We supply components to builders of small test, dispensing and assembly machines.
They ask for a six-axis collaborative robot arm that they can bolt to a machine bench and run from their own controller.

1. Volume: 300 arms a year. Aim for a unit cost of €5,000 or less, with tooling paid back in the first year.
2. Payload: 1 kg, with its centre up to 70 mm beyond the tool face, anywhere in reach.
3. Reach: at least 380 mm from the shoulder axis to the tool face.
4. Speed: 180°/s on every axis.
5. Travel each way: at least 150° for base turn, forearm roll and tool roll, 100° for the shoulder, 120° for elbow and wrist bend.
6. Mass: at most 4.5 kg.
7. Bench: M6 threads on a 25 mm square grid. The foot stays within a 100 mm circle, apart from the cable outlet, and must go back to the same place after removal.
8. Tool face: ISO 9409-1-25-4-M4. Each arm also carries a removable holder ring for our customers' grippers, 72.5 mm outside, 24 mm long, with a 38 mm opening. The ring doesn't count as payload.
9. Supply: 24 V DC, 150 W at most, through one 8 mm cable at the base. No wires outside the arm.
10. The customer's controller must be able to solve the joint angles directly, without iteration.
11. On a stop or loss of power every axis must hold its load, with no software involved.
12. It works beside people: it must sense contact and stop, to ISO 10218-1 and ISO/TS 15066.
13. Dry rooms, up to 40 °C.
14. A failed joint drive must be replaceable as a tested unit, with hand tools.

**Design reasoning**

**What the bench leaves for the drives**

I start at the foot, because the bench fixes more than it seems to. On a 25 mm grid the useful hole patterns are squares of 50 or 75. With M6 heads 10 across, a 75 square needs a foot of 106 + 10 = 116 mm, and 100 is the limit. So it is the 50 square, in a foot of 83. Its holes lie 35.4 from the axis, and the heads leave room for a column of at most 60.7. I make the column 58.

That column must hold the base drive. The loads come from the arm held out level. I choose 180 mm from shoulder to elbow, 179 to the wrist and 72.5 to the tool face, so 431.5 in all. The payload's centre is then 0.50 m from J2: 9.81 N × 0.50 m = 4.9 N m. The arm beyond J2 weighs about 2.4 kg with its centre 0.26 m out, which adds 6.1. J2 holds 11 N m. The same sum gives 5.7 at J3 and 1.7 at J5.

Each joint gets a frameless motor and a 100 to 1 strain wave gear in line, with a hole through the middle. A size 17 gear would suit J2 well, but it is 60 across before any wall is put round it. Size 14 is 50 across and fits. Its motor gives 0.2 N m × 100 × 0.7 = 14 N m all day, and the joint is allowed 28 at peak. The 17 N m left over turns about 0.6 kg m², the motor's own rotor included, so J2 reaches 180°/s in about 0.1 s. The price is gear life: 11 N m is under the gear's 14 average, but over its 10 N m rating at 2,000 rpm, and at full speed the motor turns at 3,000.

One drive size for all six joints would be cheapest to stock. But the bought parts of the large drive weigh 0.40 kg and those of a size 11 drive 0.20. Four more large ones bring the arm from an estimated 3.96 kg to about 4.8, over the limit, and add some 2 N m at J2. Six sizes would cost too much at 300 arms. So there are two: large for J1 and J2, small for J3 to J6. The small one gives 0.09 × 100 × 0.7 = 6.3 N m, rated at 6, with a peak of 11 set by the gear. J3 uses 5.7 of the 6, which is close, and also over its gear's 5 N m rating at 2,000 rpm.

**Getting the forearm round the wrist**

The controller has to solve the angles directly. That works if the last three axes meet in one point. A straight forearm would carry the 70 mm barrel of J5 across its own axis and push the wrist about 70 mm aside, so the axes would miss each other. A fork round the wrist keeps them together, but needs a second bearing in line and a wrist housing of its own. I let the forearm bow out to one side instead, with J5 at the end of the bow. The wrist can then be the same corner casting as the elbow, which saves a wax die.

The upper arm lies beside the shoulder, with its inner face 75 from the J1 axis. The barrel of J3 and the elbow's short leg bring the forearm back into the plane of that axis. The offset twists the upper arm: 2.7 kg beyond J3, about 86 mm off its middle, is 2.3 N m. An open channel with 2.5 mm walls, free to warp, would give by roughly a degree. Four diagonal ribs, 2 thick, tie its sides together.

Shoulder, upper arm, elbow, wrist and forearm are investment castings in A356, with the seats machined afterwards. Milling these hollow, curved links from solid would turn most of the block into chips. Four wax dies serve the five castings. The caps and covers are another matter: four injection moulds for 300 to 600 shots a year don't pay back in a year, so they are printed in PA12 and painted. Pedestal, flanges and drive housings are round, and are turned from 6061.

The forearm sits on J4 through a turned disc, held by eight M2.5 screws on a 22.5 circle. The bending there is about 4 N m, so the worst screw sees 4 × 4 / (8 × 0.0225) = 89 N, against about 1,500 N of preload. I put the screws inside the forearm's hub, under a push-in cap, where a driver reaches them straight down. At J1 and J2 six M3 screws on a 29 circle must hold 28 N m of twist by friction. That asks 28 / (6 × 0.12 × 0.0145) = 2,700 N of each, more than class 8.8 can give, so I take 12.9. Their heads would press the A356 with 184 MPa, about its yield, so a steel ring must go under them.

**A drive that is finished before it meets the arm**

Each drive is a closed stack: crossed roller output bearing, gear, motor, brake, encoders and driver board. Eight long screws hold it together, and it is run in on the bench. It then slides into its link from the open side, and eight short screws draw it against a lip from the seam side. The large one reaches 75.5 behind the seam, to the back of its board, so a pedestal of 97 leaves about 19 mm under it for the wires.

The spring-applied brakes act on the motor side. Through the gear that is 0.25 × 100 = 25 N m at J2 against 11, and 12 at J3 against 5.7. All six are fed by one separate wire, RUN. When the stop button opens it, the brakes close and every motor bridge is switched off by a pin, with no firmware. Contact is sensed from motor current and from the difference between the two encoder readings. Six torque sensors would lengthen every joint and eat into the cost aim.

**Wires that twist**

The supply enters through an M16 gland in the pedestal. Five wires run from board to board: 24 V, 0 V, RUN and a CAN pair. They pass through a 5 mm tube in each joint but the last. Slip rings would cost more and wouldn't go into that tube. The wires twist instead, gripped on both sides of J1 to J5 so that no plug feels it. J4 is the worst: 160° (see 5) over 89 mm of free wire, or 1.8° a millimetre. I use torsion wire with 0.05 strands, and still count it as a wearing part.

Gears, bearings, motors, brakes, encoders, connectors and rubber parts are bought.

Assembly runs from the base outward: J1 into the pedestal from below, shoulder on its output, J2 into the shoulder, and so on to the tool flange and ring. The printed covers go on last. Service runs the other way, so a new J2 means taking off everything beyond it.

**Against the request**

1. Cost: not costed, nor is the payback of the wax dies; both need quotes. Two drive sizes, one casting used twice, printed covers and no torque sensors serve it.
2. Payload: met on static torque at J2, 11 of 14 N m. At J3, 5.7 of 6 rests on estimated masses and isn't shown; if weighing adds to it, J3 needs a stronger motor. Gear life at J2 and J3, and the output bearings under tilting load, are to be tested.
3. Reach: met, 431.5 mm.
4. Speed: designed for 180°/s on all axes; to be tested under load.
5. Travel: met. Base and forearm roll have 160°, tool roll 175°, shoulder 120° and wrist 120° (see 12). The elbow has 150°, cut to 135° while the bow faces the shoulder. These limits are the controller's. The model has no hard stops yet, so a controller fault can overtwist the wires. If 24 V then touches RUN, a stop may not close the brakes, so J1 to J5 must get hard stops just past their travel. At 175° each way, both halves of a stop would have to share 10°, or 4 mm at J4's rim; 160° leaves them 40°. Their room at the seams and the blow they take have to be worked out.
6. Mass: met by estimate. The parts add up to 3.96 kg, and the program's rough figure is 3.6; to be weighed.
7. Bench: met for size and grid, with a foot of 83. A hole and a slot underneath take two 4 mm pins, which need holes of their own in the bench, off its grid. The buyer must agree to those, so the return to place stays open; repeatability is to be tested. The gland's thread is the weak spot, as the wall gives it only about 3 mm at its middle, two turns, so it needs a thicker boss.
8. Tool face and ring: met, with M4 on a 25 circle and a ring 72.5 by 24 with a 38 opening. Six screws had to fit round the standard pattern, and the wall between their counterbores and the tool's pilot is only 0.75.
9. Supply: met only while the controller holds joints and brakes together to 150 W, which is 6.25 A at 24 V. The 6.3 A now set for the joints leaves the brakes nothing; opening them takes 0.75, so the joints may have 5.5 then. All joints can't pull their peak at once. The one cable and the inside wiring are met.
10. Direct solution: met.
11. Holding: missed until J1 to J5 have their hard stops (see 5) and a relay opens RUN when the supply fails. The brakes themselves hold by the figures above, as long as the customer's stop button opens RUN by a contact of its own. If the supply fails instead, a falling arm can feed the rail behind RUN, so a relay must open RUN then too. Worn wires can join 24 V to RUN with no overtwist, so before each start the controller must see RUN go dead when it is opened, or keep the arm off. A stop at full speed can load the small gears with 12 N m or more, over their peak of 11, so it is for emergencies, and how many the gears survive has to be worked out.
12. Contact and both standards: missed until the elbow's limit is lowered and J1 to J5 have their hard stops, since without them a stop may fail (see 5), and then to be tested on the finished arm. The safety functions' performance level has to be worked out too. With the wrist bent to 140°, the ring would come within a few millimetres of the forearm's hub and could trap a finger. J5 therefore ends its travel at 120°: the ring's edge then stays 17 mm outside and 22 above the hub's, so √(17² + 22²) = 28 mm away, and a finger needs 25. Its hard stop may lie 2° further at most, where √(15² + 21²) = 26 mm is left. At the elbow's 135° the bow comes within √(34² + 27²) − 4.5 − 29 = 10 mm of the shoulder, so that limit must drop to about 129°. No arm goes out until J1 to J5 have their stops. Without torque sensors, sensitivity depends on how steady the gear friction is.
13. Heat: to be tested. I estimate 128 °C in J3's winding at its full rating in 40 °C air, against 155 for its insulation. Only the gears are sealed, so dry rooms it must be.
14. Drive swap: met, with the strip-down described.

design.py (build123d, millimetres) builds the pieces and their assembly, and ends with product, the parts list, where each made piece names the folder of its shop programs. Its other words: bodies: what moves as one, the first standing still; joins: how the copies of a body hold; joints: a tree, each at 0 in the pose drawn; couples: gears, screws, belts and cables; cables: drawn only; order: each copy with the way it comes from, and how far; show: about six seconds of the product at work; stands: false if it is held, hung or bolted down; mounted: what a wall, door or bench holds; yearly: how many are made in a year; spec: the ratings, loads, sizes and flows of such a product; drives: what moves each axis; tools: tool points with their payload; unit: two parts of one bought reducer or screw; tolerances: datums, sizes and fits that matter, by piece. Part 1 of 3:

FILE: design.py
"""ATAR a six-axis desktop cobot for 1 kg, with a strain wave joint module in each barrel."""

import functools
import math
from types import SimpleNamespace

from build123d import *


# ---------------------------------------------------------------- axes and pose
PEDESTAL_H = 97  # table to the J1 seam
SHOULDER_H = 139  # table to the J2 axis
J2_SEAM = 73  # from the J1 axis
UPPER_ARM = 180  # J2 to J3
J3_SEAM = 35  # from the J4 axis; the J5 seam lies as far from the J6 axis
J4_SEAM = 62  # from the J3 axis; the J6 seam lies as far from the J5 axis
FOREARM = 179  # J3 to J5
SEAM = 0.5  # running gap between two links
POSE = SimpleNamespace(j1=17, j2=85, j3=75, j4=89, j5=51, j6=0)  # degrees from upright and straight
# The limits are the controller's, with no hard stops. It must also keep the links off each other and off the supply cable:
# while the bow faces the shoulder, it stops J3 at 135.
LIMIT = SimpleNamespace(j1=160, j2=120, j3=150, j4=160, j5=120, j6=175)  # to each side; past 120 at J5 the ring could trap a finger against the forearm's hub
SPEED = 180  # degrees a second
RATIO = 100
PAYLOAD_KG = 1  # with its centre up to 70 beyond the tool flange

# ---------------------------------------------------------------- screws and fits
# Every screw and standoff gets a medium thread lock, but for those in the table and the ring. The covers' screws are only snug, at 0.03 N m.
HEAD = {2: 3.8, 2.5: 4.5, 3: 5.5, 4: 7, 6: 10}  # ISO 4762; a head is as high as its thread is thick
KEY = {2: 1.5, 2.5: 2, 3: 2.5, 4: 3, 6: 5}
PITCH = {2: 0.4, 2.5: 0.45, 3: 0.5, 4: 0.7, 6: 1, 16: 1.5}
CLEAR = {2: 2.4, 2.5: 2.9, 3: 3.4, 4: 4.5, 6: 6.6}
COUNTERBORE = {2: 4.2, 2.5: 5, 3: 6}
SUNK_HEAD = {2: 4.5, 2.5: 5.6}  # ISO 10642
DOWEL = SimpleNamespace(d=2, length=6, deep=4, hole=2.1)  # clocks a part that a pilot centres
DOWEL_ROOM = DOWEL.length - DOWEL.deep + 0.5  # depth of a blind hole for its free end
PILOT_PLAY = 0.02  # off a spigot in its H7 bore
CLOSE_PLAY = 0.01  # off a spigot that centres the gear
BOND_PLAY = 0.04  # off a part that is bonded in
RETAIN_PLAY = 0.03  # on the hole for a pin or tube that is set in retaining compound
RUBBER_GRIP = 0.3  # on a rubber part in its hole
LEAD_IN = 0.3
REAM_ROOM = 0.6  # a blind reamed hole is drilled this much deeper
CAST_FILLET = 1
STOCK = 0.7  # on the faces of a casting that are machined
UP = (Align.CENTER, Align.CENTER, Align.MIN)


def circle(pcd, n, start=0.0):
    """n places on a bolt circle."""
    return [(pcd / 2 * math.cos(a), pcd / 2 * math.sin(a)) for a in (math.radians(start + 360 * k / n) for k in range(n))]


def pair(x, y):
    return [(-x, y), (x, y)]


def outward(angle, r):
    """A place at the radius r, with its y looking away from the axis."""
    return Rot(0, 0, angle - 90) * Pos(0, r)


def inward(angle, r):
    return outward(angle, r) * Rot(0, 0, 180)


# ---------------------------------------------------------------- joint modules
# In a module z runs from the seam backward into the link; the output looks toward -z, and the bus wires arrive from +y.
OUT_PROUD = 2  # the output ring stands out of the seam, and is the pilot of the next link
OUT_WIDE = 5  # of the output bearing's outer ring
SEAT = 12  # length of the H7 seat behind a link's lip
OUT_BORE = 9
WIRE_HOLE = 9  # in the floor of a link; the bus plugs pass it
TUBE = SimpleNamespace(d=6.5, bore=5, journal=6, rear=6.007, seat=6.05, bond=6)  # rear journal m5
TUBE_BEARING = SimpleNamespace(d=10, width=3, inner=7.2, outer=8.8)  # MR106: centres the output's encoder ring, and keeps the grease in
GUARD = SimpleNamespace(d=7, bore=4, flange=0.8, length=3)  # in the tube's mouth; the wires slide in it, greased
BUSH = SimpleNamespace(hole=8, bore=2.7, collar=9.6, thick=2.2, length=1.2, flare=0.8)  # grips the bus wires, which are 2.9 across as a bundle
SHAFT = SimpleNamespace(d=10, seat=10.01, bore=7, flats=9, flats_play=0.15, rotor=12, collar=13)  # seats m5
SNAP_RING = SimpleNamespace(wire=0.8, groove=0.9, at=1.2, gap=2.5, recess=12.5)  # DIN 7993 A10, holds the wave generator against its thrust
BEARING = SimpleNamespace(d=15, seat=14.99, width=4, inner=11.6, outer=13.4, lip=13.6, boss=18)  # 6700, front seat N7
WAVE_WASHER = SimpleNamespace(d=14.6, bore=12.4, thick=0.15, high=0.6)
O_RING = SimpleNamespace(cord=0.8, deep=0.6, wide=1.05)
SPIGOT = 1.6  # length of the three spigots that centre the gear
STATOR_SLOTS = 12
TRENCH = SimpleNamespace(wall=1.3, fillet=1.5)  # in the motor housing, for the windings
BRAKE = SimpleNamespace(long=12, flange=1.5, pilot_h=1, hub=12.6, bore=13.6, disc=1.4)
# The encoder's heights are measured from the brake's back.
ENCODER = SimpleNamespace(web=24, track=22.5, inner=16, hub=8, foot=-8.2, stop=-5, bearing=-1, back=0.4, web_end=1, face=2.2, gap=0.5)
READ_HEAD = SimpleNamespace(r=8.6, long=7, wide=5, plate=(6.6, 8.4, 0.5))  # its nose sits in a window of the encoder housing
CASE = SimpleNamespace(d=39.8, room=25, hole=BUSH.hole, wall=1.2, rim=29.5, stand=2, scallop=5, relief=8, flat=16.5, flat_long=8, tapped=5)  # the encoder housing
BOARD = SimpleNamespace(d=39.6, thick=1.2, bore=BUSH.hole, flat=15.5, m=2, screw=5, hole=2.2)
BOARD_SCREWS = [circle(34, 8)[k] for k in (1, 3, 7)]
HEAD_POST = SimpleNamespace(r=17.5, wide=5.4, ways=(0, 180, 270))  # of the cover over J5; they pass the board, and stand on the encoder housing
HEAD_SCREWS = [circle(2 * HEAD_POST.r, 1, angle)[0] for angle in HEAD_POST.ways]
THROUGH_WAYS = [22.5 + 45 * k for k in range(8)]
MOTOR_WAY, BRAKE_WAY, BUS_WAY = 225, THROUGH_WAYS[3], 315  # where the leads come up, and from where the bus goes down into the tube
LEAD_NOTCH = SimpleNamespace(wide=6, under=2.7)
BRAKE_LEADS = SimpleNamespace(r=13.9, slot=11, rise=18.3)
# The sockets lie flat. Each has its origin in the middle of its mouth, and the wires leave along its y.
POWER = SimpleNamespace(pitch=2, ends=5.95, deep=7.6, high=2, level=1, proud=0.4, wire=1.3)  # Molex Pico-Lock 2.0, AWG 20
SIGNAL = SimpleNamespace(pitch=1.2, ends=3, deep=4.5, high=1.6, level=0.8, proud=0, wire=0.7)  # Molex Pico-EZmate, AWG 28
BUS_IN, SIGNAL_IN, BUS_OUT, SIGNAL_OUT = Pos(-2.5, 13.5), Pos(5.9, 13), inward(BUS_WAY, 5.6), inward(24, 11.3)
MOTOR_OUT, BRAKE_OUT = outward(MOTOR_WAY, 13.5), outward(BRAKE_WAY, 16)
HEADER = SimpleNamespace(at=(0, -9.5), long=7.2, wide=2.4, high=1.2, pitch=0.8)  # encoder socket under the board
BRIDGE = SimpleNamespace(at=(-9.25, 1), wide=5, long=7, high=1)  # the motor's driver chip, under the board
HEAT_PAD = 1.5  # thick; it covers that chip, and takes its heat into the encoder housing's wall
BEND = 3.3  # a wire's radius, in diameters


def joint(**sizes):
    """A frame size: its sizes, and the stack of faces that follows from them."""
    j = SimpleNamespace(**sizes)
    j.body = j.d - 0.2  # all but the output bearing clears the seat
    j.room = j.d + 0.3  # bored; so thin an air gap lets the motor's heat into the link
    j.lip_bore = j.ring + 1
    j.head_z = j.m + 0.2
    j.through = circle(j.pcd, 8, THROUGH_WAYS[0])
    j.mount = circle(j.pcd, 8, THROUGH_WAYS[0] - 15)
    j.mount_dowel, j.stack_pin = ([spot] for spot in circle(j.pcd, 8, THROUGH_WAYS[0] + 15)[:2])
    j.out = [circle(j.out_pcd, 1, angle)[0] for angle in j.out_ways]
    j.cup_screws = circle(j.boss_pcd, 6)
    j.gear_z = j.lip + OUT_WIDE
    j.boss_z = j.gear_z + 2
    j.clamp_z = j.boss_z + j.clamp
    j.teeth_z = j.gear_z + j.cup - j.teeth
    j.cup_z = j.gear_z + j.cup
    j.snap_z = j.teeth_z + SNAP_RING.at
    j.bearing_z = j.cup_z - 0.5
    j.spigot_z = j.cup_z + 0.5
    j.motor_z = j.spigot_z + SPIGOT
    j.floor_z = j.bearing_z + BEARING.width
    j.trench_z = j.spigot_z + TRENCH.wall
    j.stack_z = j.trench_z + j.coil + 0.5
    j.stack_end = j.stack_z + j.stack
    j.plate_z = j.stack_end + j.coil + 1.5
    j.brake_z = j.plate_z + 1
    j.rear_z = j.brake_z - BEARING.width - 0.3
    j.flange_z = j.brake_z + BRAKE.flange
    j.brake_end = j.brake_z + BRAKE.long
    j.shaft_end = j.brake_end + ENCODER.stop
    j.journal_z = j.brake_end + ENCODER.bearing - TUBE_BEARING.width
    j.tube_end = j.brake_end + ENCODER.face
    j.ledge_z = j.brake_end + 0.3
    j.wall_z = j.brake_end + ENCODER.face + ENCODER.gap
    j.wall_end = j.wall_z + CASE.wall
    j.board_z = j.wall_end + CASE.stand
    j.board_end = j.board_z + BOARD.thick
    j.through_z = j.gear_z - DOWEL.deep + j.through_screw
    j.out_tapped = j.out_screw - j.out_floor - OUT_PROUD + 0.8  # where the threads in the output bearing end
    j.cup_tapped = j.clamp_z - j.cup_screw - 0.8
    j.winding = j.stator - 3
    j.coil_room = j.stator - 2
    j.notch_r = j.lead_r - LEAD_NOTCH.under
    return j


# Both gears have the long cup; the large one is the high-torque series. At the joint, rated lies within the gear's largest average torque,
# and within what the motor gives all day through it at 70%. Level, with the load 70 beyond the flange, J2 holds 11 N m and J3 5.7.
# A stator's slot lies between the yoke and the teeth's shoes, and is widest at the yoke. The small motor has slim, parallel teeth, which leave room for its copper.
LARGE = joint(name="Large", size=14, series="high-torque", d=50, pcd=45, m=2.5, lip=4.5, mount_screw=6, through_screw=55,
              ring=35, out_pcd=29, out_ways=range(0, 360, 60), out_dowel=circle(29, 1, 270), out_m=3, out_screw=10, out_floor=4,
              cup=23.5, teeth=6, pitch_d=35.6, pilot=39, boss=24, boss_pcd=17, cup_m=4, cup_screw=10, clamp=1.5,
              stator=40, gap_d=25.5, stack=13, yoke=1.7, shoe=0.9, slot=5.5, slot_flank=78, slot_mouth=1.2, coil=2.8, lead_r=22.8, brake=37, disc=32,
              motor_nm=0.2, motor_peak=0.5, amps=2.7, brake_nm=0.25, gear_nm=10, gear_mean=14, gear_peak=36, rated=14, peak=28)
SMALL = joint(name="Small", size=11, series="standard", d=40, pcd=35.5, m=2, lip=4, mount_screw=6, through_screw=45,
              ring=27, out_pcd=22.5, out_ways=[90 * k + side for k in range(4) for side in (-15, 15)], out_dowel=circle(14, 1, 45), out_m=2.5, out_screw=6, out_floor=3,
              cup=19.5, teeth=5, pitch_d=28, pilot=30, boss=20, boss_pcd=14.5, cup_m=3, cup_screw=8, clamp=1.2,
              stator=30, gap_d=19.5, stack=8, yoke=1.4, shoe=0.6, slot=5.3, slot_flank=75, slot_mouth=1, coil=2.3, lead_r=18.3, brake=29.5, disc=25,
              motor_nm=0.09, motor_peak=0.2, amps=1.5, brake_nm=0.12, gear_nm=5, gear_mean=8.9, gear_peak=11, rated=6, peak=11)

# ---------------------------------------------------------------- pedestal
FOOT = SimpleNamespace(d=83, thick=6, grid=50, m=6, screw=16, blend=1.2, edge=0.6)
FOOT_HOLES = circle(FOOT.grid * math.sqrt(2), 4, 45)  # for M6 in a table with a 25 mm grid
FOOT_PIN = SimpleNamespace(d=4, r=36, deep=3.5, slot=6)  # a hole and a slot underneath take two pins, which put the foot back in its place
PLATE = SimpleNamespace(d=61, thick=2, recess=2.4, screws=circle(54.5, 4), m=2, screw=5, tapped=3.7)
GLAND = SimpleNamespace(m=16, z=19, seat=28.2, flats=18, thread=6, high=21)  # in the tapped wall, with no lock nut
CABLE_D = 8
ZERO_MARK = SimpleNamespace(d=1.5, long=1.5)  # a notch on each side of the J1 seam; the two are in line at its zero

# ---------------------------------------------------------------- corners: shoulder, and elbow and wrist
# The short leg runs along +y and sits on the joint before; the barrel runs along +z and holds the next joint.
# rim: the cap's edge, as (y, z). wall: of the leg; the shoulder's is thicker, so that its hollow passes inside that edge and leaves it a land.
SHOULDER = SimpleNamespace(j=LARGE, d=58, wall=5.2, leg=SHOULDER_H - PEDESTAL_H - SEAM, barrel=J2_SEAM, rim=((-20, 20), (-5, -4), (12, -13), (36, -19.5)))
ELBOW = SimpleNamespace(j=SMALL, d=45, wall=2.5, leg=J3_SEAM - SEAM, barrel=J4_SEAM, rim=((-15.5, 25), (-3, -3), (25, -15.5)))
CORNER_BLEND = 5
CAP = SimpleNamespace(wall=2, gap=0.3, m=2, boss=6.4, corner=2.5)
CAP_POSTS = pair(9.5, -7.5)  # the two screws on top of the shoulder cap, as (x, z)
CAP_SLOTS = pair(8.5, -25.2)  # the two at the foot of its slots
POST = SimpleNamespace(high=55, flats=4, stud=3, tapped=7)
SLOT_FOOT = 20.5
CAP_SCREW = SimpleNamespace(short=8, long=20, grip=4)  # lengths, and the cover's share of a short one
ELBOW_WELLS = pair(10.5, -12)  # two screws lie deep in the elbow's cap, and go into the leg's floor
CAP_LIP = SimpleNamespace(wide=2.5, thick=1.5, below=-7, start=4)  # locates that cap in the leg; its root is solid to the wall, from a square step at start

# ---------------------------------------------------------------- where a turning link holds the bus wires
# A standoff on the link's floor carries the grip well away from the joint. The wires lie beside its tip in a sleeve, under a cable tie.
WIRE_POST = SimpleNamespace(flats=3, long=35, short=18, tie=4)  # tie: from the tip
SLEEVE = SimpleNamespace(d=4.2, bore=2.8, length=6, squeeze=0.2)
TIE = SimpleNamespace(wide=1.8, thick=0.9, head=3.6, head_h=3)
SLEEVE_Y = (WIRE_POST.flats + SLEEVE.d) / 2
CORNER_POST = (0, -15.5)  # as (x, z); it reaches out over the next joint's board
ARM_POST = (-7, 0)
# Behind the tie a spare loop leads back to the plugs, on two lanes over that board: their height, and x at start and end for power and for signals.
SHOULDER.lanes = SimpleNamespace(high=17, power=(-7, -7), signal=(4, 4))
ELBOW.lanes = SimpleNamespace(high=3.5, power=(-7.5, -13.5), signal=(7.5, 12.5))

# ---------------------------------------------------------------- upper arm: x from J2 to J3, z along their axes
ARM = SimpleNamespace(face=75, back=96, top=106, root=56.5, tip=44.4, edge=11, blend=12, crown=7, wall=2.5, hub_wall=3)
ARM_RIBS = SimpleNamespace(thick=2, knots=((28, -1), (62, 1), (94, -1), (124, 1), (154, -1)))  # zigzag
ARM_SCREWS = [(x, side * y) for x, y in ((36, 22.5), (94, 20.5), (150, 18.5)) for side in (-1, 1)]
ARM_TAPPED = 6
ARM_FLOOR = J2_SEAM + OUT_PROUD + LARGE.out_floor

# ---------------------------------------------------------------- forearm: z along J4, x along J5; curves as (x, z)
FLANGE = SimpleNamespace(thick=4, relief=0.3)
FLANGE_TOP = J4_SEAM + SEAM + FLANGE.thick
# Eight screws go from the hub's floor through the disc into the output of J4; a flush white cap shuts the hub
HUB = SimpleNamespace(bore=30, floor=J4_SEAM + FLANGE.thick + OUT_PROUD + SMALL.out_floor, screw=SMALL.out_screw + FLANGE.thick)
HUB_CAP = SimpleNamespace(head=32, thick=1.2, play=0.4, length=4, ribs=30.8, skirt=29, wall=1.5)
BOW = SimpleNamespace(top=92, centre=-8, radius=59, taper=5.6, edge=6, crown=3.4, blend=7, under=77.5, rebate=41)
BOW_PARTING = ((-87, 168), (-80, 138), (-65.5, 110.5), (-39, 87.5), (BOW.centre, 80.5))
BOW_OUTSIDE = ((-101, 168), (-92, 145), (-76, 112.5), (-50, 86.5), (BOW.centre, BOW.under))
HEAD_END = -105  # of the cover over J5
HEAD_EDGE = 4.5
CHANNEL = SimpleNamespace(wide=10, floor=5, start=-18, end=155, low=77.5, mouth=83)  # the wires' way; they enter it by a bush in the hub's wall
HUB_WALL = -CHANNEL.start - HUB.bore / 2
HUB_GUARD = SimpleNamespace(bore=6.5, collar=11, thick=1, length=FLANGE.thick + SMALL.out_floor)  # lines the wire hole of the hub's floor and the disc
STRIP_SCREWS = SimpleNamespace(y=9.5, z=148, seat=-86.5, spot=-82, tip=-77)
UNDER_SCREWS = SimpleNamespace(y=11, x=-41, seat=84.7, spot=89.5, tip=93.5)

# ---------------------------------------------------------------- tool flange and ring: z along J6, from the J5 axis
TOOL = SimpleNamespace(d=31.5, high=6, pilot=16, pilot_h=4, pcd=25, m=4, pin=4, screw=10)  # ISO 9409-1-25-4-M4
BLANK = SimpleNamespace(head=11.6, seat=12, thick=1, length=3, hollow=7, tab=1.5)  # the plug under the pilot's floor
TOOL_FACE = FLANGE_TOP + TOOL.high
TOOL_FLOOR = TOOL_FACE - TOOL.pilot_h
TOOL_HOLES = circle(TOOL.pcd, 4, 45)
TOOL_PIN = circle(TOOL.pcd, 1)
RING = SimpleNamespace(d=72.5, back=FLANGE_TOP + 0.3, length=24, bore=38, floor=4, hole=12, edge=0.6)


# ================================================================ helpers
def outline(*corners):
    """The points of a turned outline from (diameter, z) corners; a third number is the chamfer there."""
    points = []
    for k, (d, z, *chamfered) in enumerate(corners):
        if not chamfered:
            points.append((d, z))
            continue
        for other in (corners[k - 1], corners[(k + 1) % len(corners)]):
            share = chamfered[0] / math.hypot((other[0] - d) / 2, other[1] - z)
            points.append((d + (other[0] - d) * share, z + (other[1] - z) * share))
    return points


def section(*corners):
    """The half section to revolve about z."""
    return Face(Wire.make_polygon([(d / 2, 0, z) for d, z in outline(*corners)]))


def band(outer, inner, z0, z1, edge=None):
    """The half section of a plain ring."""
    broken = (edge,) if edge else ()
    return section((inner, z0), (outer, z0, *broken), (outer, z1, *broken), (inner, z1))


def holes(spots, d, z0, z1, mode=Mode.SUBTRACT):
    """Holes along z in the piece that is being built; with Mode.ADD, bosses."""
    with Locations(*[(x, y, min(z0, z1)) for x, y in spots]):
        Cylinder(d / 2, abs(z1 - z0), align=UP, mode=mode)


def tapped(spots, m, z0, z1):
    """Blind threads from z0 to z1, drilled three pitches deeper."""
    holes(spots, m, z0, z1)
    holes(spots, m - PITCH[m], z0, z1 + math.copysign(3 * PITCH[m], z1 - z0))


def notch(angle, r, wide, z0, z1):
    """A round-ended slot from the radius r out through the rim."""
    with BuildSketch(Plane.XY.offset(z0)) as slot:
        with PolarLocations(r + 15, 1, angle):
            SlotOverall(30, wide)
    extrude(slot.sketch, z1 - z0, mode=Mode.SUBTRACT)


def double_d(z0, z1):
    """The bore of a hub that sits on the rotor shaft's two flats."""
    with BuildSketch(Plane.XY.offset(z0)) as bore:
        Circle(SHAFT.d / 2)
        Rectangle(SHAFT.flats, SHAFT.d, mode=Mode.INTERSECT)
    extrude(bore.sketch, z1 - z0, mode=Mode.SUBTRACT)


def mount_holes(j, frame):
    """The holes in a link's lip that hold its module."""
    with Locations(frame):
        holes(j.mount, CLEAR[j.m], 0, j.lip)
        holes(j.mount, COUNTERBORE[j.m], 0, j.head_z)
        holes(j.mount_dowel, DOWEL.hole, 0, j.lip)


def module_room(j, stock, length):
    """The bored room for a module behind a link's lip, its seat, and the hole in the lip."""
    lip_bore, seat, bore, lip = j.lip_bore - 2 * stock, j.d - 2 * stock, j.room - 2 * stock, j.lip + stock
    with BuildPart() as room:
        revolve(section((0, -5), (lip_bore, -5), (lip_bore, lip), (seat, lip), (seat, j.lip + SEAT), (bore, j.lip + SEAT), (bore, length), (0, length)))
        if stock:
            fillet(room.edges().filter_by(GeomType.CIRCLE).filter_by(lambda e: abs(e.radius - seat / 2) < 0.01).sort_by(Axis.Z)[0], CAST_FILLET)
    return room.part


def output_face(j, frame, screws=None, dowel_end=None):
    """Pilot recess, screw holes, dowel hole and wire hole by which a link sits on a module's output."""
    floor = -OUT_PROUD - j.out_floor
    with Locations(frame):
        holes([(0, 0)], j.ring, -OUT_PROUD, 0)
        with Locations((0, 0, -SEAM - LEAD_IN)):
            Cone(j.ring / 2, j.ring / 2 + LEAD_IN, LEAD_IN, align=UP, mode=Mode.SUBTRACT)
        holes([(0, 0)], WIRE_HOLE, floor, 0)
        holes(screws or j.out, CLEAR[j.out_m], floor, 0)
        holes(j.out_dowel, DOWEL.hole, dowel_end or floor, 0)


def stack_holes(j, z0, z1):
    """For the eight through screws, and the long pin that clocks a module's parts."""
    holes(j.through, j.m + 0.2, z0, z1)
    holes(j.stack_pin, DOWEL.hole, z0, z1)


def break_rim(d, frame, z=0.0):
    """Chamfers the rim of a link's end face: the seam at z = 0, or the foot across the gap from it."""
    with BuildPart(mode=Mode.PRIVATE) as rim:
        revolve(section((d - 2 * LEAD_IN, z), (d + 0.2, z), (d + 0.2, z + math.copysign(LEAD_IN + 0.1, z))))
    add(rim.part.moved(frame), mode=Mode.SUBTRACT)


def frame(origin, x, z):
    return Location(Plane(origin, x_dir=x, z_dir=z))


# Where a module (seat) and the output before it (foot) lie in each link.
PEDESTAL_SEAT = frame((0, 0, PEDESTAL_H), (0, 1, 0), (0, 0, -1))
ARM_FOOT = frame((0, 0, J2_SEAM), (1, 0, 0), (0, 0, -1))
ARM_SEAT = frame((UPPER_ARM, 0, J3_SEAM), (0, 1, 0), (0, 0, 1))
FLANGE_FOOT = frame((0, 0, J4_SEAM), (1, 0, 0), (0, 0, -1))
FOREARM_FOOT = frame((0, 0, J4_SEAM + FLANGE.thick), (-1, 0, 0), (0, 0, -1))  # its dowel lies opposite the output's
FOREARM_SEAT = frame((-J3_SEAM, 0, FOREARM), (0, 1, 0), (-1, 0, 0))
for corner in (SHOULDER, ELBOW):
    corner.foot = frame((0, corner.leg + SEAM, 0), (1, 0, 0), (0, 1, 0))
    corner.seat = frame((0, 0, corner.barrel), (-1, 0, 0), (0, 0, -1))
    corner.floor = corner.leg + SEAM - OUT_PROUD - corner.j.out_floor
DOWN_LEG = frame((0, 0, 0), (1, 0, 0), (0, -1, 0))  # its x and y are a corner's x and z; its z is -y
ALONG_J5 = frame((0, 0, 0), (0, 1, 0), (1, 0, 0))  # its x and y are the forearm's y and z; its z is x
GLAND_AT = frame((GLAND.seat, 0, GLAND.z), (0, 0, 1), (1, 0, 0))
CHANNEL_MOUTH = Pos(CHANNEL.start, 0, CHANNEL.mouth) * Rot(0, -90, 0)
PEDESTAL_MARK, SHOULDER_MARK = (-SHOULDER.d / 2, 0), (0, SHOULDER.d / 2)  # in the frames of seat and foot


# ================================================================ pedestal
def pedestal_outside():
    return ((FOOT.d, 0, FOOT.edge), (FOOT.d, FOOT.thick, FOOT.edge), (SHOULDER.d, FOOT.thick), (SHOULDER.d, PEDESTAL_H, LEAD_IN))


def pedestal_inside():
    j, top = LARGE, PEDESTAL_H
    return ((j.lip_bore, top), (j.lip_bore, top - j.lip), (j.d, top - j.lip), (j.d, top - j.lip - SEAT), (j.room, top - j.lip - SEAT - 1),
            (j.room, PLATE.recess, LEAD_IN), (PLATE.d + 0.6, PLATE.recess), (PLATE.d + 0.6, 0))


def make_pedestal():
    with BuildPart() as pedestal:
        revolve(section(*pedestal_outside(), *pedestal_inside()))
        root = pedestal.edges().filter_by(GeomType.CIRCLE).filter_by(lambda e: abs(e.radius - SHOULDER.d / 2) < 0.01).sort_by(Axis.Z)[0]
        fillet(root, FOOT.blend)
        holes(FOOT_HOLES, CLEAR[FOOT.m], 0, FOOT.thick + FOOT.blend)
        tapped(PLATE.screws, PLATE.m, PLATE.recess, PLATE.recess + PLATE.tapped)
        holes([(FOOT_PIN.r, 0)], FOOT_PIN.d, 0, FOOT_PIN.deep)
        holes([(FOOT_PIN.r, 0)], FOOT_PIN.d - 0.2, 0, FOOT_PIN.deep + REAM_ROOM)
        with BuildSketch():
            with Locations((-FOOT_PIN.r, 0)):
                SlotOverall(FOOT_PIN.slot, FOOT_PIN.d)
        extrude(amount=FOOT_PIN.deep, mode=Mode.SUBTRACT)
        mount_holes(LARGE, PEDESTAL_SEAT)
        with Locations(PEDESTAL_SEAT):
            holes([PEDESTAL_MARK], ZERO_MARK.d, 0, ZERO_MARK.long)
        with Locations(GLAND_AT):
            holes([(0, 0)], GLAND.flats + 3, 0, 2)  # spot face
            holes([(0, 0)], GLAND.m, -GLAND.thread, 0)
    return pedestal.part


def make_base_plate():  # a dust cover; the robot is for dry rooms, and only its gears are sealed
    with BuildPart() as plate:
        Cylinder(PLATE.d / 2, PLATE.thick, align=UP)
        with Locations(*[(x, y, PLATE.thick) for x, y in PLATE.screws]):
            CounterSinkHole(CLEAR[PLATE.m] / 2, SUNK_HEAD[PLATE.m] / 2, counter_sink_angle=90)
    return plate.part


# ================================================================ shoulder, elbow and wrist
def corner_body(d, leg, barrel, blend=0):
    """Two tubes that meet in a mitre, with a ball round the outer corner."""
    with BuildPart() as body:
        with BuildPart():
            with BuildSketch(Plane.XZ):
                Circle(d / 2)
            extrude(amount=-leg)
            split(bisect_by=Plane((0, 0, 0), z_dir=(0, 1, -1)))
        with BuildPart():
            with BuildSketch():
                Circle(d / 2)
            extrude(amount=barrel)
            split(bisect_by=Plane((0, 0, 0), z_dir=(0, -1, 1)))
        with BuildSketch():
            Circle(d / 2)
            split(bisect_by=Plane.XZ)
        revolve(axis=Axis.X, revolution_arc=90)
        if blend:
            fillet(body.edges().filter_by(GeomType.ELLIPSE), blend)
    return body.part


def cap_zone(c, gap=0.0):
    """All that lies on the cap's side of its edge."""
    rim, far = [(y - gap, z - gap) for y, z in c.rim], -c.d
    rim[-1] = (c.rim[-1][0] - (0 if c is SHOULDER else gap), rim[-1][1])  # the shoulder cap stands on the floor
    with BuildPart() as zone:
        with BuildSketch(Plane.YZ) as side:
            with BuildLine():
                Spline(*rim)
                Polyline(rim[-1], (rim[-1][0], far), (far, far), (far, rim[0][1]), rim[0])
            make_face()
            fillet([v for v in side.vertices() if min(v.X, v.Y) > far + 1], CAP.corner)
        extrude(amount=c.d, both=True)
    return zone.part


def corner_rooms(c, stock=0.0):
    """The leg's and the barrel's hollow; both run out through the cap's opening, and are no wider than it."""
    with BuildPart() as leg:
        with Locations(DOWN_LEG):
            holes([(0, 0)], c.d - 2 * c.wall, -c.floor, 2 * c.d, Mode.ADD)
        split(bisect_by=Plane.XY.offset(c.rim[0][1] - 1), keep=Keep.BOTTOM)
        fillet(leg.faces().sort_by(Axis.Y)[-1].edges(), CAST_FILLET)
    return leg.part, module_room(c.j, stock, c.barrel + 2 * c.d).moved(c.seat)


def corner_casting(c, stock=0.0):
    with BuildPart() as casting:
        add(corner_body(c.d, c.leg + stock, c.barrel + stock, CORNER_BLEND))
        add(cap_zone(c), mode=Mode.SUBTRACT)
        add(corner_rooms(c, stock), mode=Mode.SUBTRACT)
    return casting.part


def make_shoulder_housing():
    with BuildPart() as housing:
        add(corner_casting(SHOULDER))
        output_face(LARGE, SHOULDER.foot)
        mount_holes(LARGE, SHOULDER.seat)
        break_rim(SHOULDER.d, SHOULDER.seat)
        break_rim(SHOULDER.d, SHOULDER.foot, -SEAM)
        with Locations(SHOULDER.foot):
            holes([SHOULDER_MARK], ZERO_MARK.d, -SEAM - ZERO_MARK.long, -SEAM)
        with Locations(DOWN_LEG):
            holes([*CAP_POSTS, *CAP_SLOTS, CORNER_POST], CAP.m, -SHOULDER.leg, -SHOULDER.floor)
    return housing.part


def make_elbow_housing():
    with BuildPart() as housing:
        add(corner_casting(ELBOW))
        output_face(SMALL, ELBOW.foot)
        mount_holes(SMALL, ELBOW.seat)
        break_rim(ELBOW.d, ELBOW.seat)
        break_rim(ELBOW.d, ELBOW.foot, -SEAM)
        with Locations(DOWN_LEG):
            holes([*ELBOW_WELLS, CORNER_POST], CAP.m, -ELBOW.leg, -ELBOW.floor)
    return housing.part


def make_shoulder_cap():
    c = SHOULDER
    post_top = POST.high - c.floor
    with BuildPart() as hollow:
        add(corner_body(c.d - 2 * CAP.wall, c.leg, c.barrel))
        with Locations(DOWN_LEG):
            holes(CAP_POSTS, CAP.boss + 1, post_top, c.d)
            holes(CAP_SLOTS, CAP.boss + 1, -c.leg, c.d)
    with BuildPart() as cap:
        add(corner_body(c.d, c.leg, c.barrel))
        add(cap_zone(c, CAP.gap), mode=Mode.INTERSECT)
        add(hollow.part, mode=Mode.SUBTRACT)
        with Locations(DOWN_LEG):
            holes(CAP_POSTS + CAP_SLOTS, CLEAR[CAP.m], -c.leg, c.d)
            holes(CAP_POSTS, COUNTERBORE[CAP.m] + 0.4, post_top + CAP.wall, c.d)
        with BuildSketch(Plane.XZ.offset(-SLOT_FOOT)):  # two slots lead down to the front screws
            with Locations(*[(x, z - 4) for x, z in CAP_SLOTS]):
                SlotCenterToCenter(8, COUNTERBORE[CAP.m], rotation=90)
        extrude(amount=c.d, mode=Mode.SUBTRACT)
    return cap.part


def make_elbow_cap():
    """Two screw wells stand on the leg's floor, and a lip lies inside the leg's wall."""
    c = ELBOW
    lip_d = c.d - 2 * c.wall - 2 * CAP.gap
    with BuildPart() as lip:
        with Locations(DOWN_LEG):
            holes([(0, 0)], c.d - CAP.wall, -c.floor, -CAP_LIP.start, Mode.ADD)
        add(cap_zone(c, CAP.gap), mode=Mode.INTERSECT)
        with Locations(DOWN_LEG):
            holes([(0, 0)], lip_d, -c.floor, -CAP_LIP.start, Mode.ADD)
            holes([(0, 0)], lip_d - 2 * CAP_LIP.thick, -c.floor, 0)
        add(cap_zone(c, -CAP_LIP.wide), mode=Mode.INTERSECT)
        split(bisect_by=Plane.XY.offset(CAP_LIP.below), keep=Keep.BOTTOM)
    with BuildPart() as wells:
        with Locations(DOWN_LEG):
            holes(ELBOW_WELLS, CAP.boss, -c.floor, c.d, Mode.ADD)
        add(corner_body(c.d - CAP.wall, c.leg, c.barrel), mode=Mode.INTERSECT)
    with BuildPart() as cap:
        add(corner_body(c.d, c.leg, c.barrel))
        add(cap_zone(c, CAP.gap), mode=Mode.INTERSECT)
        add(corner_body(c.d - 2 * CAP.wall, c.leg, c.barrel), mode=Mode.SUBTRACT)
        add(lip.part)
        add(wells.part)
        with Locations(DOWN_LEG):
            holes(ELBOW_WELLS, CLEAR[CAP.m], -c.floor, c.d)
            holes(ELBOW_WELLS, COUNTERBORE[CAP.m], CAP_SCREW.grip - c.floor, c.d)
    return cap.part


# ================================================================ upper arm
def arm_half_width(x, inset=0.0):
    return (ARM.root + (ARM.tip - ARM.root) * x / UPPER_ARM) / 2 - inset


def arm_beam(inset=0.0):
    """The tapered beam, with its inner edges rounded; it runs out past the cover."""
    with BuildPart() as beam:
        with BuildSketch(Plane.XY.offset(ARM.face + inset)):
            Polygon(*[(x, side * arm_half_width(x, inset)) for x, side in ((0, -1), (UPPER_ARM, -1), (UPPER_ARM, 1), (0, 1))], align=None)
        extrude(amount=60)
        fillet(beam.faces().sort_by(Axis.Z)[0].edges().sort_by(SortBy.LENGTH)[-2:], ARM.edge - inset)
    return beam.part


@functools.cache
def arm_skin(stock=0.0):
    """Upper arm and cover as one solid."""
    with BuildPart() as skin:
        add(arm_beam())
        holes([(UPPER_ARM, 0)], ELBOW.d, J3_SEAM - stock, ARM.face + 80, Mode.ADD)
        fillet(skin.edges(Select.NEW).filter_by(lambda e: e.center().Z < ARM.face + 50), ARM.blend)
        holes([(0, 0)], SHOULDER.d, J2_SEAM + SEAM - stock, ARM.face + 80, Mode.ADD)
        split(bisect_by=Plane.XY.offset(ARM.top), keep=Keep.BOTTOM)
        fillet(skin.faces().sort_by(Axis.Z)[-1].edges(), ARM.crown)
    return skin.part


def rounded(face, r):
    """What a round of radius r reaches of a face."""
    return Face(face.outer_wire().offset_2d(-r).offset_2d(r))


def arm_rooms(stock=0.0):
    """The hub's hollow, the pockets between the ribs, and the room for J3; all are open toward the cover."""
    with BuildPart() as pockets:
        with BuildSketch(Plane.XY.offset(ARM.face + ARM.wall + 0.1)) as plan:
            Polygon(*[(x, side * arm_half_width(x, ARM.wall - 0.1)) for x, side in ((0, -1), (UPPER_ARM, -1), (UPPER_ARM, 1), (0, 1))], align=None)
            Circle(SHOULDER.d / 2 - 0.5, mode=Mode.SUBTRACT)
            with Locations((UPPER_ARM, 0)):
                Circle(ELBOW.d / 2 + 0.5, mode=Mode.SUBTRACT)
            knots = [Vector(x, side * arm_half_width(x, 1)) for x, side in ARM_RIBS.knots]
            for a, b in zip(knots, knots[1:]):
                SlotCenterPoint((a + b) / 2, b, ARM_RIBS.thick, mode=Mode.SUBTRACT)
            with Locations(*ARM_SCREWS):
                Circle(CAP.boss / 2, mode=Mode.SUBTRACT)
            add([rounded(pocket, 2) for pocket in plan.faces() if pocket.area > 100], mode=Mode.REPLACE)
        extrude(amount=ARM.top - ARM.face, dir=(0, 0, 1))
        fillet(pockets.edges().group_by(Axis.Z)[0], CAST_FILLET)
        add(arm_beam(ARM.wall), mode=Mode.INTERSECT)
    with BuildPart() as hub:
        holes([(0, 0)], SHOULDER.d - 2 * ARM.hub_wall, ARM_FLOOR, ARM.top, Mode.ADD)
        fillet(hub.edges().sort_by(Axis.Z)[0], 2)
    return [*pockets.solids(), hub.part, module_room(SMALL, stock, ARM.top - J3_SEAM).moved(ARM_SEAT)]


def arm_casting(stock=0.0):
    with BuildPart() as casting:
        add(arm_skin(stock))
        split(bisect_by=Plane.XY.offset(ARM.back + stock), keep=Keep.BOTTOM)
        add(arm_rooms(stock), mode=Mode.SUBTRACT)
    return casting.part


def make_upper_arm():
    with BuildPart() as arm:
        add(arm_casting())
        output_face(LARGE, ARM_FOOT)
        mount_holes(SMALL, ARM_SEAT)
        break_rim(ELBOW.d, ARM_SEAT)
        break_rim(SHOULDER.d, ARM_FOOT, -SEAM)
        tapped(ARM_SCREWS, CAP.m, ARM.back, ARM.back - ARM_TAPPED)
        holes([ARM_POST], CAP.m, J2_SEAM, ARM_FLOOR)
    return arm.part


def make_upper_arm_cover():
    with BuildPart() as hollow:
        with BuildSketch(Plane.XY.offset(ARM.back - 1)):
            add(arm_skin().split(Plane.XY.offset(ARM.back), Keep.TOP).faces().sort_by(Axis.Z)[0].moved(Pos(0, 0, -ARM.back)))
            offset(amount=-CAP.wall)
        extrude(amount=ARM.top - ARM.back - CAP.wall + 1, dir=(0, 0, 1))
        fillet(hollow.faces().sort_by(Axis.Z)[-1].edges(), ARM.crown - CAP.wall)
        holes(ARM_SCREWS, CAP.boss + 0.6, ARM.back - 1, ARM.top)
    with BuildPart() as cover:
        add(arm_skin())
        split(bisect_by=Plane.XY.offset(ARM.back))
        add(hollow.part, mode=Mode.SUBTRACT)
        holes(ARM_SCREWS, CLEAR[CAP.m], ARM.back, ARM.top)
        holes(ARM_SCREWS, COUNTERBORE[CAP.m], ARM.back + CAP_SCREW.grip, ARM.top)
    return cover.part


# ================================================================ forearm
BOW_CENTRE_Z = BOW.top + BOW.radius
COLLAR_Z = FLANGE_TOP


@functools.cache
def forearm_skin(stock=0.0):
    """Forearm and cover as one solid: a bow that widens toward its hub, and the barrel of J5."""
    r, taper, inside = ELBOW.d / 2, math.radians(BOW.taper), BOW.centre - BOW.radius
    x, y = -r * math.sin(taper), r * math.cos(taper)
    end = y - (x - HEAD_END) * math.tan(taper)
    with BuildPart() as skin:
        with BuildSketch(Plane.XY.offset(COLLAR_Z)):
            with BuildLine():
                ThreePointArc((x, -y), (r, 0), (x, y))
                Polyline((x, y), (HEAD_END, end), (HEAD_END, -end), (x, -y))
            make_face()
        extrude(amount=FOREARM)
        with BuildSketch(Plane.XZ):
            with BuildLine():
                Spline(*BOW_OUTSIDE, tangents=((0.33, -0.94), (1, 0)))
                Polyline(BOW_OUTSIDE[-1], (2 * r, BOW.under), (2 * r, BOW.top), (BOW.centre, BOW.top))
                RadiusArc((BOW.centre, BOW.top), (inside, BOW_CENTRE_Z), BOW.radius)
                Polyline((inside, BOW_CENTRE_Z), (inside, FOREARM), (BOW_OUTSIDE[0][0], FOREARM), BOW_OUTSIDE[0])
            make_face()
        extrude(amount=2 * r, both=True, mode=Mode.INTERSECT)
        hollow_face = skin.faces().filter_by(GeomType.CYLINDER).sort_by(SortBy.AREA)[-1]
        fillet(hollow_face.edges().sort_by(SortBy.LENGTH)[-2:], BOW.edge)
        outer_face = skin.faces().filter_by(GeomType.EXTRUSION).sort_by(SortBy.AREA)[-1]
        fillet(outer_face.edges().sort_by(SortBy.LENGTH)[-2:], BOW.crown)
        with BuildPart() as barrel:
            with BuildSketch(Plane.YZ.offset(HEAD_END)):
                with Locations((0, FOREARM)):
                    Circle(r)
            extrude(amount=stock - J3_SEAM - HEAD_END)
            fillet(barrel.edges().sort_by(Axis.X)[0], HEAD_EDGE)
        fillet(skin.edges(Select.NEW), BOW.blend)
        holes([(0, 0)], ELBOW.d, COLLAR_Z - stock, BOW.under + BOW.crown + 1, Mode.ADD)
    return skin.part


def cover_zone(gap=0.0):
    """All that lies on the cover's side of the parting. Its two tips lie free in a rebate round the hub; its head stands on its posts, clear of the barrel."""
    far, low, high = HEAD_END - 20, BOW.under - 0.5 + gap, FOREARM + ELBOW.d
    with BuildPart() as zone:
        with BuildSketch(Plane.XZ) as side:
            with BuildLine():
                Spline(*BOW_PARTING, tangents=((0.16, -0.99), (1, 0)))
                Polyline(BOW_PARTING[-1], (BOW.centre, low), (far, low), (far, high), (BOW_PARTING[0][0], high), BOW_PARTING[0])
            make_face()
            if gap:
                head = side.sketch_local.split(Plane.XZ.offset(-CHANNEL.end), Keep.BOTTOM)
                add(head, mode=Mode.SUBTRACT)
                add(head.moved(Pos(-gap, 0)))
                tips = side.sketch_local.split(Plane.YZ.offset(-ELBOW.d / 2 - CAP.wall))
                add(tips - tips.moved(Pos(0, -gap)), mode=Mode.SUBTRACT)
        extrude(amount=ELBOW.d, both=True)
        holes([(0, 0)], BOW.rebate + 2 * gap, COLLAR_Z, BOW.top)
        if gap:
            with Locations((BOW.centre, 0, BOW.under)):
                Box(2 * gap, 2 * ELBOW.d, 10, mode=Mode.SUBTRACT)
    return zone.part


def forearm_rooms(stock=0.0):
    """The hub's hollow with the ledge for its cap, the wires' channel along the bow, and the room for J5."""
    floor, far = BOW.radius + CHANNEL.floor, HEAD_END - 40
    with BuildPart() as hub:
        seat, ledge, high = HUB_CAP.head + HUB_CAP.play, BOW.top - HUB_CAP.thick, FOREARM + ELBOW.d
        revolve(section((0, HUB.floor), (HUB.bore, HUB.floor), (HUB.bore, ledge, LEAD_IN), (seat, ledge), (seat, high), (0, high)))
        fillet(hub.faces().sort_by(Axis.Z)[0].edges(), CAST_FILLET)
    with BuildPart() as channel:
        with BuildSketch(Plane.XZ):
            with BuildLine():
                Polyline((BOW.centre, BOW.top - CHANNEL.floor), (0, BOW.top - CHANNEL.floor), (0, CHANNEL.low), (far, CHANNEL.low), (far, CHANNEL.end),
                         (BOW.centre - floor, CHANNEL.end), (BOW.centre - floor, BOW_CENTRE_Z))
                RadiusArc((BOW.centre, BOW.top - CHANNEL.floor), (BOW.centre - floor, BOW_CENTRE_Z), floor)
            make_face()
        extrude(amount=CHANNEL.wide / 2, both=True)
        fillet(channel.edges().filter_by(Plane.XZ), CAST_FILLET)
        split(bisect_by=Plane.YZ.offset(CHANNEL.start), keep=Keep.BOTTOM)
        fillet(channel.faces().sort_by(Axis.X)[-1].edges(), CAST_FILLET / 2)
    return hub.part, channel.part, module_room(SMALL, stock, -far - J3_SEAM).moved(FOREARM_SEAT)


def forearm_casting(stock=0.0):
    with BuildPart() as casting:
        add(forearm_skin(stock))
        add(cover_zone(), mode=Mode.SUBTRACT)
        add(forearm_rooms(stock), mode=Mode.SUBTRACT)
    return casting.part


STRIP_HOLES = pair(STRIP_SCREWS.y, STRIP_SCREWS.z)
UNDER_HOLES = [(UNDER_SCREWS.x, side * UNDER_SCREWS.y) for side in (-1, 1)]
SPOT_D = 4


def make_forearm():
    with BuildPart() as forearm:
        add(forearm_casting())
        mount_holes(SMALL, FOREARM_SEAT)
        break_rim(ELBOW.d, FOREARM_SEAT)
        output_face(SMALL, FOREARM_FOOT)
        break_rim(ELBOW.d, FOREARM_FOOT, -SEAM)
        with Locations(CHANNEL_MOUTH):
            holes([(0, 0)], BUSH.hole, CHANNEL.start, 0)
        with Locations(ALONG_J5):
            holes(STRIP_HOLES, SPOT_D, STRIP_SCREWS.seat, STRIP_SCREWS.spot)
            tapped(STRIP_HOLES, CAP.m, STRIP_SCREWS.spot, STRIP_SCREWS.tip)
        holes(UNDER_HOLES, SPOT_D, UNDER_SCREWS.seat, UNDER_SCREWS.spot)
        tapped(UNDER_HOLES, CAP.m, UNDER_SCREWS.spot, UNDER_SCREWS.tip)
    return forearm.part


def make_forearm_cover():
    stand, end = SMALL.board_z, -HEAD_END - J3_SEAM
    with BuildPart() as head:
        holes([(0, 0)], ELBOW.d - 2 * CAP.wall, SEAT, end - CAP.wall, Mode.ADD)
        fillet(head.edges().sort_by(Axis.Z)[-1], HEAD_EDGE - CAP.wall)
        for angle in HEAD_POST.ways:
            notch(angle, HEAD_POST.r - HEAD_POST.wide / 2, HEAD_POST.wide, stand, end)
    with BuildPart() as hollow:
        add(head.part.moved(FOREARM_SEAT))
        with BuildSketch(Plane.XZ):  # the lid of the wires' channel
            with BuildLine():
                lid = [(x + CAP.wall * a, z + CAP.wall * b) for (x, z), (a, b) in zip(BOW_OUTSIDE, ((0.9, 0.3), (0.9, 0.4), (0.8, 0.6), (0.5, 0.9)))]
                Spline(*lid)
                Polyline(lid[-1], (lid[-1][0], lid[0][1]), lid[0])
            make_face()
        extrude(amount=CHANNEL.wide / 2, both=True)
    with BuildPart() as cover:
        add(forearm_skin())
        add(cover_zone(CAP.gap), mode=Mode.INTERSECT)
        add(hollow.part, mode=Mode.SUBTRACT)
        with Locations(FOREARM_SEAT):
            holes(HEAD_SCREWS, CLEAR[CAP.m], stand, end)
            holes(HEAD_SCREWS, COUNTERBORE[CAP.m], stand + CAP_SCREW.grip, end)
        with Locations(ALONG_J5):
            holes(STRIP_HOLES, CLEAR[CAP.m], HEAD_END, STRIP_SCREWS.tip)
            holes(STRIP_HOLES, COUNTERBORE[CAP.m], HEAD_END, STRIP_SCREWS.seat)
        holes(UNDER_HOLES, CLEAR[CAP.m], COLLAR_Z, UNDER_SCREWS.tip)
        holes(UNDER_HOLES, COUNTERBORE[CAP.m], COLLAR_Z, UNDER_SCREWS.seat)
    return cover.part


# ================================================================ flanges and ring
FLANGE_BACK = J4_SEAM + SEAM
FLANGE_FLOOR = J4_SEAM + OUT_PROUD + SMALL.out_floor


def flange_disc(top=FLANGE_TOP):
    """From the wire hole over the pilot recess to the rim: the side that sits on a module's output."""
    recess = J4_SEAM + OUT_PROUD
    return ((WIRE_HOLE, recess), (SMALL.ring, recess), (SMALL.ring, FLANGE_BACK, LEAD_IN), (ELBOW.d, FLANGE_BACK, LEAD_IN), (ELBOW.d, top, LEAD_IN))


def forearm_flange_outline():
    nose, rim, top = SMALL.ring - PILOT_PLAY, FLANGE_TOP - FLANGE.relief, J4_SEAM + FLANGE.thick + OUT_PROUD
    return (*flange_disc(rim), (nose, rim), (nose, top, LEAD_IN), (WIRE_HOLE, top, LEAD_IN))


def make_forearm_flange():
    with BuildPart() as flange:
        revolve(section(*forearm_flange_outline()))
        with Locations(FLANGE_FOOT):
            holes(SMALL.out, CLEAR[SMALL.out_m], -OUT_PROUD - FLANGE.thick, 0)
            holes(SMALL.out_dowel, DOWEL.hole, -OUT_PROUD - FLANGE.thick, 0)
        with Locations(FOREARM_FOOT):
            holes(SMALL.out_dowel, DOWEL.d + RETAIN_PLAY, -OUT_PROUD, FLANGE.thick)
    return flange.part


def tool_flange_outline():
    boss, seat = TOOL.d - PILOT_PLAY, TOOL_FLOOR - BLANK.thick
    return (*flange_disc(), (boss, FLANGE_TOP), (boss, TOOL_FACE, LEAD_IN), (TOOL.pilot, TOOL_FACE, LEAD_IN), (TOOL.pilot, TOOL_FLOOR),
            (BLANK.seat, TOOL_FLOOR), (BLANK.seat, seat), (WIRE_HOLE, seat))


TOOL_FLANGE_SCREWS = SMALL.out[2:]  # none beside the tool's pin; all lie outside the pilot


def make_tool_flange():  # ISO 9409-1-25-4-M4
    with BuildPart() as flange:
        revolve(section(*tool_flange_outline()))
        output_face(SMALL, FLANGE_FOOT, TOOL_FLANGE_SCREWS, -OUT_PROUD - DOWEL_ROOM)
        with Locations(FLANGE_FOOT):
            holes(TOOL_FLANGE_SCREWS, COUNTERBORE[SMALL.out_m], J4_SEAM - TOOL_FACE, J4_SEAM - FLANGE_FLOOR)
        holes(TOOL_HOLES, TOOL.m, FLANGE_BACK, TOOL_FACE)
        holes(TOOL_PIN, TOOL.pin, TOOL_FACE - TOOL.pin, TOOL_FACE)
        holes(TOOL_PIN, TOOL.pin - 0.2, TOOL_FACE - TOOL.pin - REAM_ROOM, TOOL_FACE)
    return flange.part


RING_FACE = RING.back + RING.length
RING_FLOOR = TOOL_FACE + RING.floor


def end_ring_outline():
    return ((RING.d, RING.back, RING.edge), (RING.d, RING_FACE, RING.edge), (RING.bore, RING_FACE, RING.edge), (RING.bore, RING_FLOOR),
            (RING.hole, RING_FLOOR), (RING.hole, TOOL_FACE), (TOOL.d, TOOL_FACE), (TOOL.d, RING.back, LEAD_IN))


def make_end_ring():
    with BuildPart() as ring:
        revolve(section(*end_ring_outline()))
        holes(TOOL_HOLES, CLEAR[TOOL.m], TOOL_FACE, RING_FLOOR)
    return ring.part


# ================================================================ made pieces of a joint module
def gear_housing_outline(j):
    """One bore centres both the output bearing and the circular spline."""
    return ((j.body, j.gear_z, LEAD_IN), (j.body, j.teeth_z, LEAD_IN), (j.pilot, j.teeth_z, LEAD_IN), (j.pilot, j.gear_z, LEAD_IN))


def make_gear_housing(j):
    with BuildPart() as housing:
        revolve(section(*gear_housing_outline(j)))
        stack_holes(j, j.gear_z, j.teeth_z)
    return housing.part


def motor_housing_outside(j):
    spigot = j.pilot - CLOSE_PLAY
    return ((BEARING.boss, j.bearing_z - 1), (BEARING.boss, j.spigot_z), (spigot, j.spigot_z, LEAD_IN), (spigot, j.motor_z), (j.body, j.motor_z), (j.body, j.plate_z, LEAD_IN))


def motor_housing_inside(j):
    """The front bearing is pressed in against its lip with retaining compound, and takes the wave generator's thrust both ways."""
    return ((j.stator, j.plate_z, LEAD_IN), (j.stator, j.stack_z), (j.coil_room, j.stack_z), (j.coil_room, j.floor_z), (BEARING.seat, j.floor_z, LEAD_IN),
            (BEARING.seat, j.bearing_z), (BEARING.lip, j.bearing_z), (BEARING.lip, j.bearing_z - 1))


def make_motor_housing(j):
    with BuildPart() as housing:
        revolve(section(*motor_housing_outside(j), *motor_housing_inside(j)))
        with BuildPart(mode=Mode.SUBTRACT) as trench:  # the windings lie round the bearing
            revolve(band(j.coil_room, BEARING.boss, j.trench_z, j.floor_z))
            fillet(trench.edges().group_by(Axis.Z)[0], TRENCH.fillet)
        stack_holes(j, j.motor_z, j.plate_z)
        notch(MOTOR_WAY, j.stator / 2 - LEAD_NOTCH.wide, LEAD_NOTCH.wide, j.stack_end, j.plate_z)
    return housing.part

def bearing_plate_outside(j):
    spigot, pilot = j.stator - PILOT_PLAY, BEARING.boss - PILOT_PLAY
    return ((BEARING.boss, j.rear_z), (BEARING.boss, j.plate_z - 1), (spigot, j.plate_z - 1, LEAD_IN), (spigot, j.plate_z), (j.body, j.plate_z),
            (j.body, j.brake_z), (pilot, j.brake_z), (pilot, j.brake_z + BRAKE.pilot_h, LEAD_IN))


def bearing_plate_inside(j):
    floor = j.rear_z + BEARING.width + WAVE_WASHER.high
    return ((WAVE_WASHER.bore - 0.4, j.brake_z + BRAKE.pilot_h), (WAVE_WASHER.bore - 0.4, floor), (BEARING.d, floor), (BEARING.d, j.rear_z, LEAD_IN))


def make_bearing_plate(j):
    with BuildPart() as plate:
        revolve(section(*bearing_plate_outside(j), *bearing_plate_inside(j)))
        stack_holes(j, j.plate_z, j.brake_z)
        notch(MOTOR_WAY, j.notch_r, LEAD_NOTCH.wide, j.rear_z, j.brake_z)
    return plate.part


def encoder_housing_outline(j):
    """A cup over the brake and the encoder's rings. The large one has a flange for the through screws."""
    flange = ((j.body, j.through_z, LEAD_IN), (CASE.d, j.through_z)) if j is LARGE else ()
    return ((j.body, j.flange_z, LEAD_IN), *flange, (CASE.d, j.board_z, LEAD_IN), (CASE.rim, j.board_z), (CASE.rim, j.wall_end), (CASE.hole, j.wall_end), (CASE.hole, j.wall_z),
            (CASE.room, j.wall_z), (CASE.room, j.ledge_z), (j.brake, j.ledge_z), (j.brake, j.flange_z, LEAD_IN))


def case_slots(j):
    """The encoder housing's open slots, as (angle, radius, width, floor). A gripper holds the module in the scallops."""
    reliefs = [(angle, CASE.rim / 2 - CASE.relief / 2, CASE.relief, j.wall_end) for angle in (*THROUGH_WAYS, MOTOR_WAY)]  # they leave lands for the board
    scallops = [(angle, j.notch_r, CASE.scallop, j.through_z) for angle in THROUGH_WAYS if j is SMALL]
    return [*reliefs, *scallops, (BRAKE_WAY, BRAKE_LEADS.slot, CASE.scallop, j.brake_end), (MOTOR_WAY, j.notch_r, LEAD_NOTCH.wide, j.flange_z)]


def read_window(z, play=0.0):
    with BuildSketch(Plane.XY.offset(z)) as window:
        with Locations((0, -READ_HEAD.r)):
            SlotOverall(READ_HEAD.long - play, READ_HEAD.wide - play, rotation=90)
    return window.sketch


def make_encoder_housing(j):
    with BuildPart() as housing:
        revolve(section(*encoder_housing_outline(j)))
        for angle, r, wide, floor in case_slots(j):
            notch(angle, r, wide, floor, j.board_z)
        extrude(read_window(j.wall_z), CASE.wall, mode=Mode.SUBTRACT)
        stack_holes(j, j.flange_z, j.through_z + 0.5)
        tapped(BOARD_SCREWS, BOARD.m, j.board_z, j.board_z - CASE.tapped)
        if j is SMALL:  # for the cover and the bus wires at J5
            tapped(HEAD_SCREWS, CAP.m, j.board_z, j.board_z - CASE.tapped)
            with Locations((0, CASE.flat, j.board_z)):
                Box(j.d, j.d, CASE.flat_long, align=(Align.CENTER, Align.MIN, Align.MAX), mode=Mode.SUBTRACT)
    return housing.part


def rotor_shaft_outside(j):
    """Wave generator and front bearing are pressed on one ground seat. The rear end is a little under its bearing's seat."""
    end, rotor, seat_end = SHAFT.d - PILOT_PLAY, SHAFT.rotor - BOND_PLAY, j.rear_z + BEARING.width
    return ((SHAFT.seat, j.teeth_z, LEAD_IN), (SHAFT.seat, j.floor_z), (SHAFT.collar, j.floor_z), (SHAFT.collar, j.stack_z),
            (rotor, j.stack_z), (rotor, j.rear_z, 0.2), (SHAFT.seat, j.rear_z), (SHAFT.seat, seat_end), (end, seat_end + 0.2), (end, j.shaft_end, LEAD_IN))


def shaft_flats(j):
    """From and to: for the wave generator, and for the brake's disc and the encoder's ring."""
    return (j.teeth_z, j.bearing_z - 0.5), (j.brake_z + 0.5, j.shaft_end)


def make_rotor_shaft(j):
    with BuildPart() as shaft:
        revolve(section(*rotor_shaft_outside(j), (SHAFT.bore, j.shaft_end), (SHAFT.bore, j.teeth_z)))
        revolve(band(SHAFT.collar, SHAFT.d - SNAP_RING.wire, j.snap_z - SNAP_RING.groove / 2, j.snap_z + SNAP_RING.groove / 2), mode=Mode.SUBTRACT)
        for z0, z1 in shaft_flats(j):
            with Locations(*[(x, y, z0) for x, y in pair((SHAFT.flats - SHAFT.flats_play) / 2 + 1, 0)]):
                Box(2, SHAFT.d, z1 - z0, align=UP, mode=Mode.SUBTRACT)
    return shaft.part
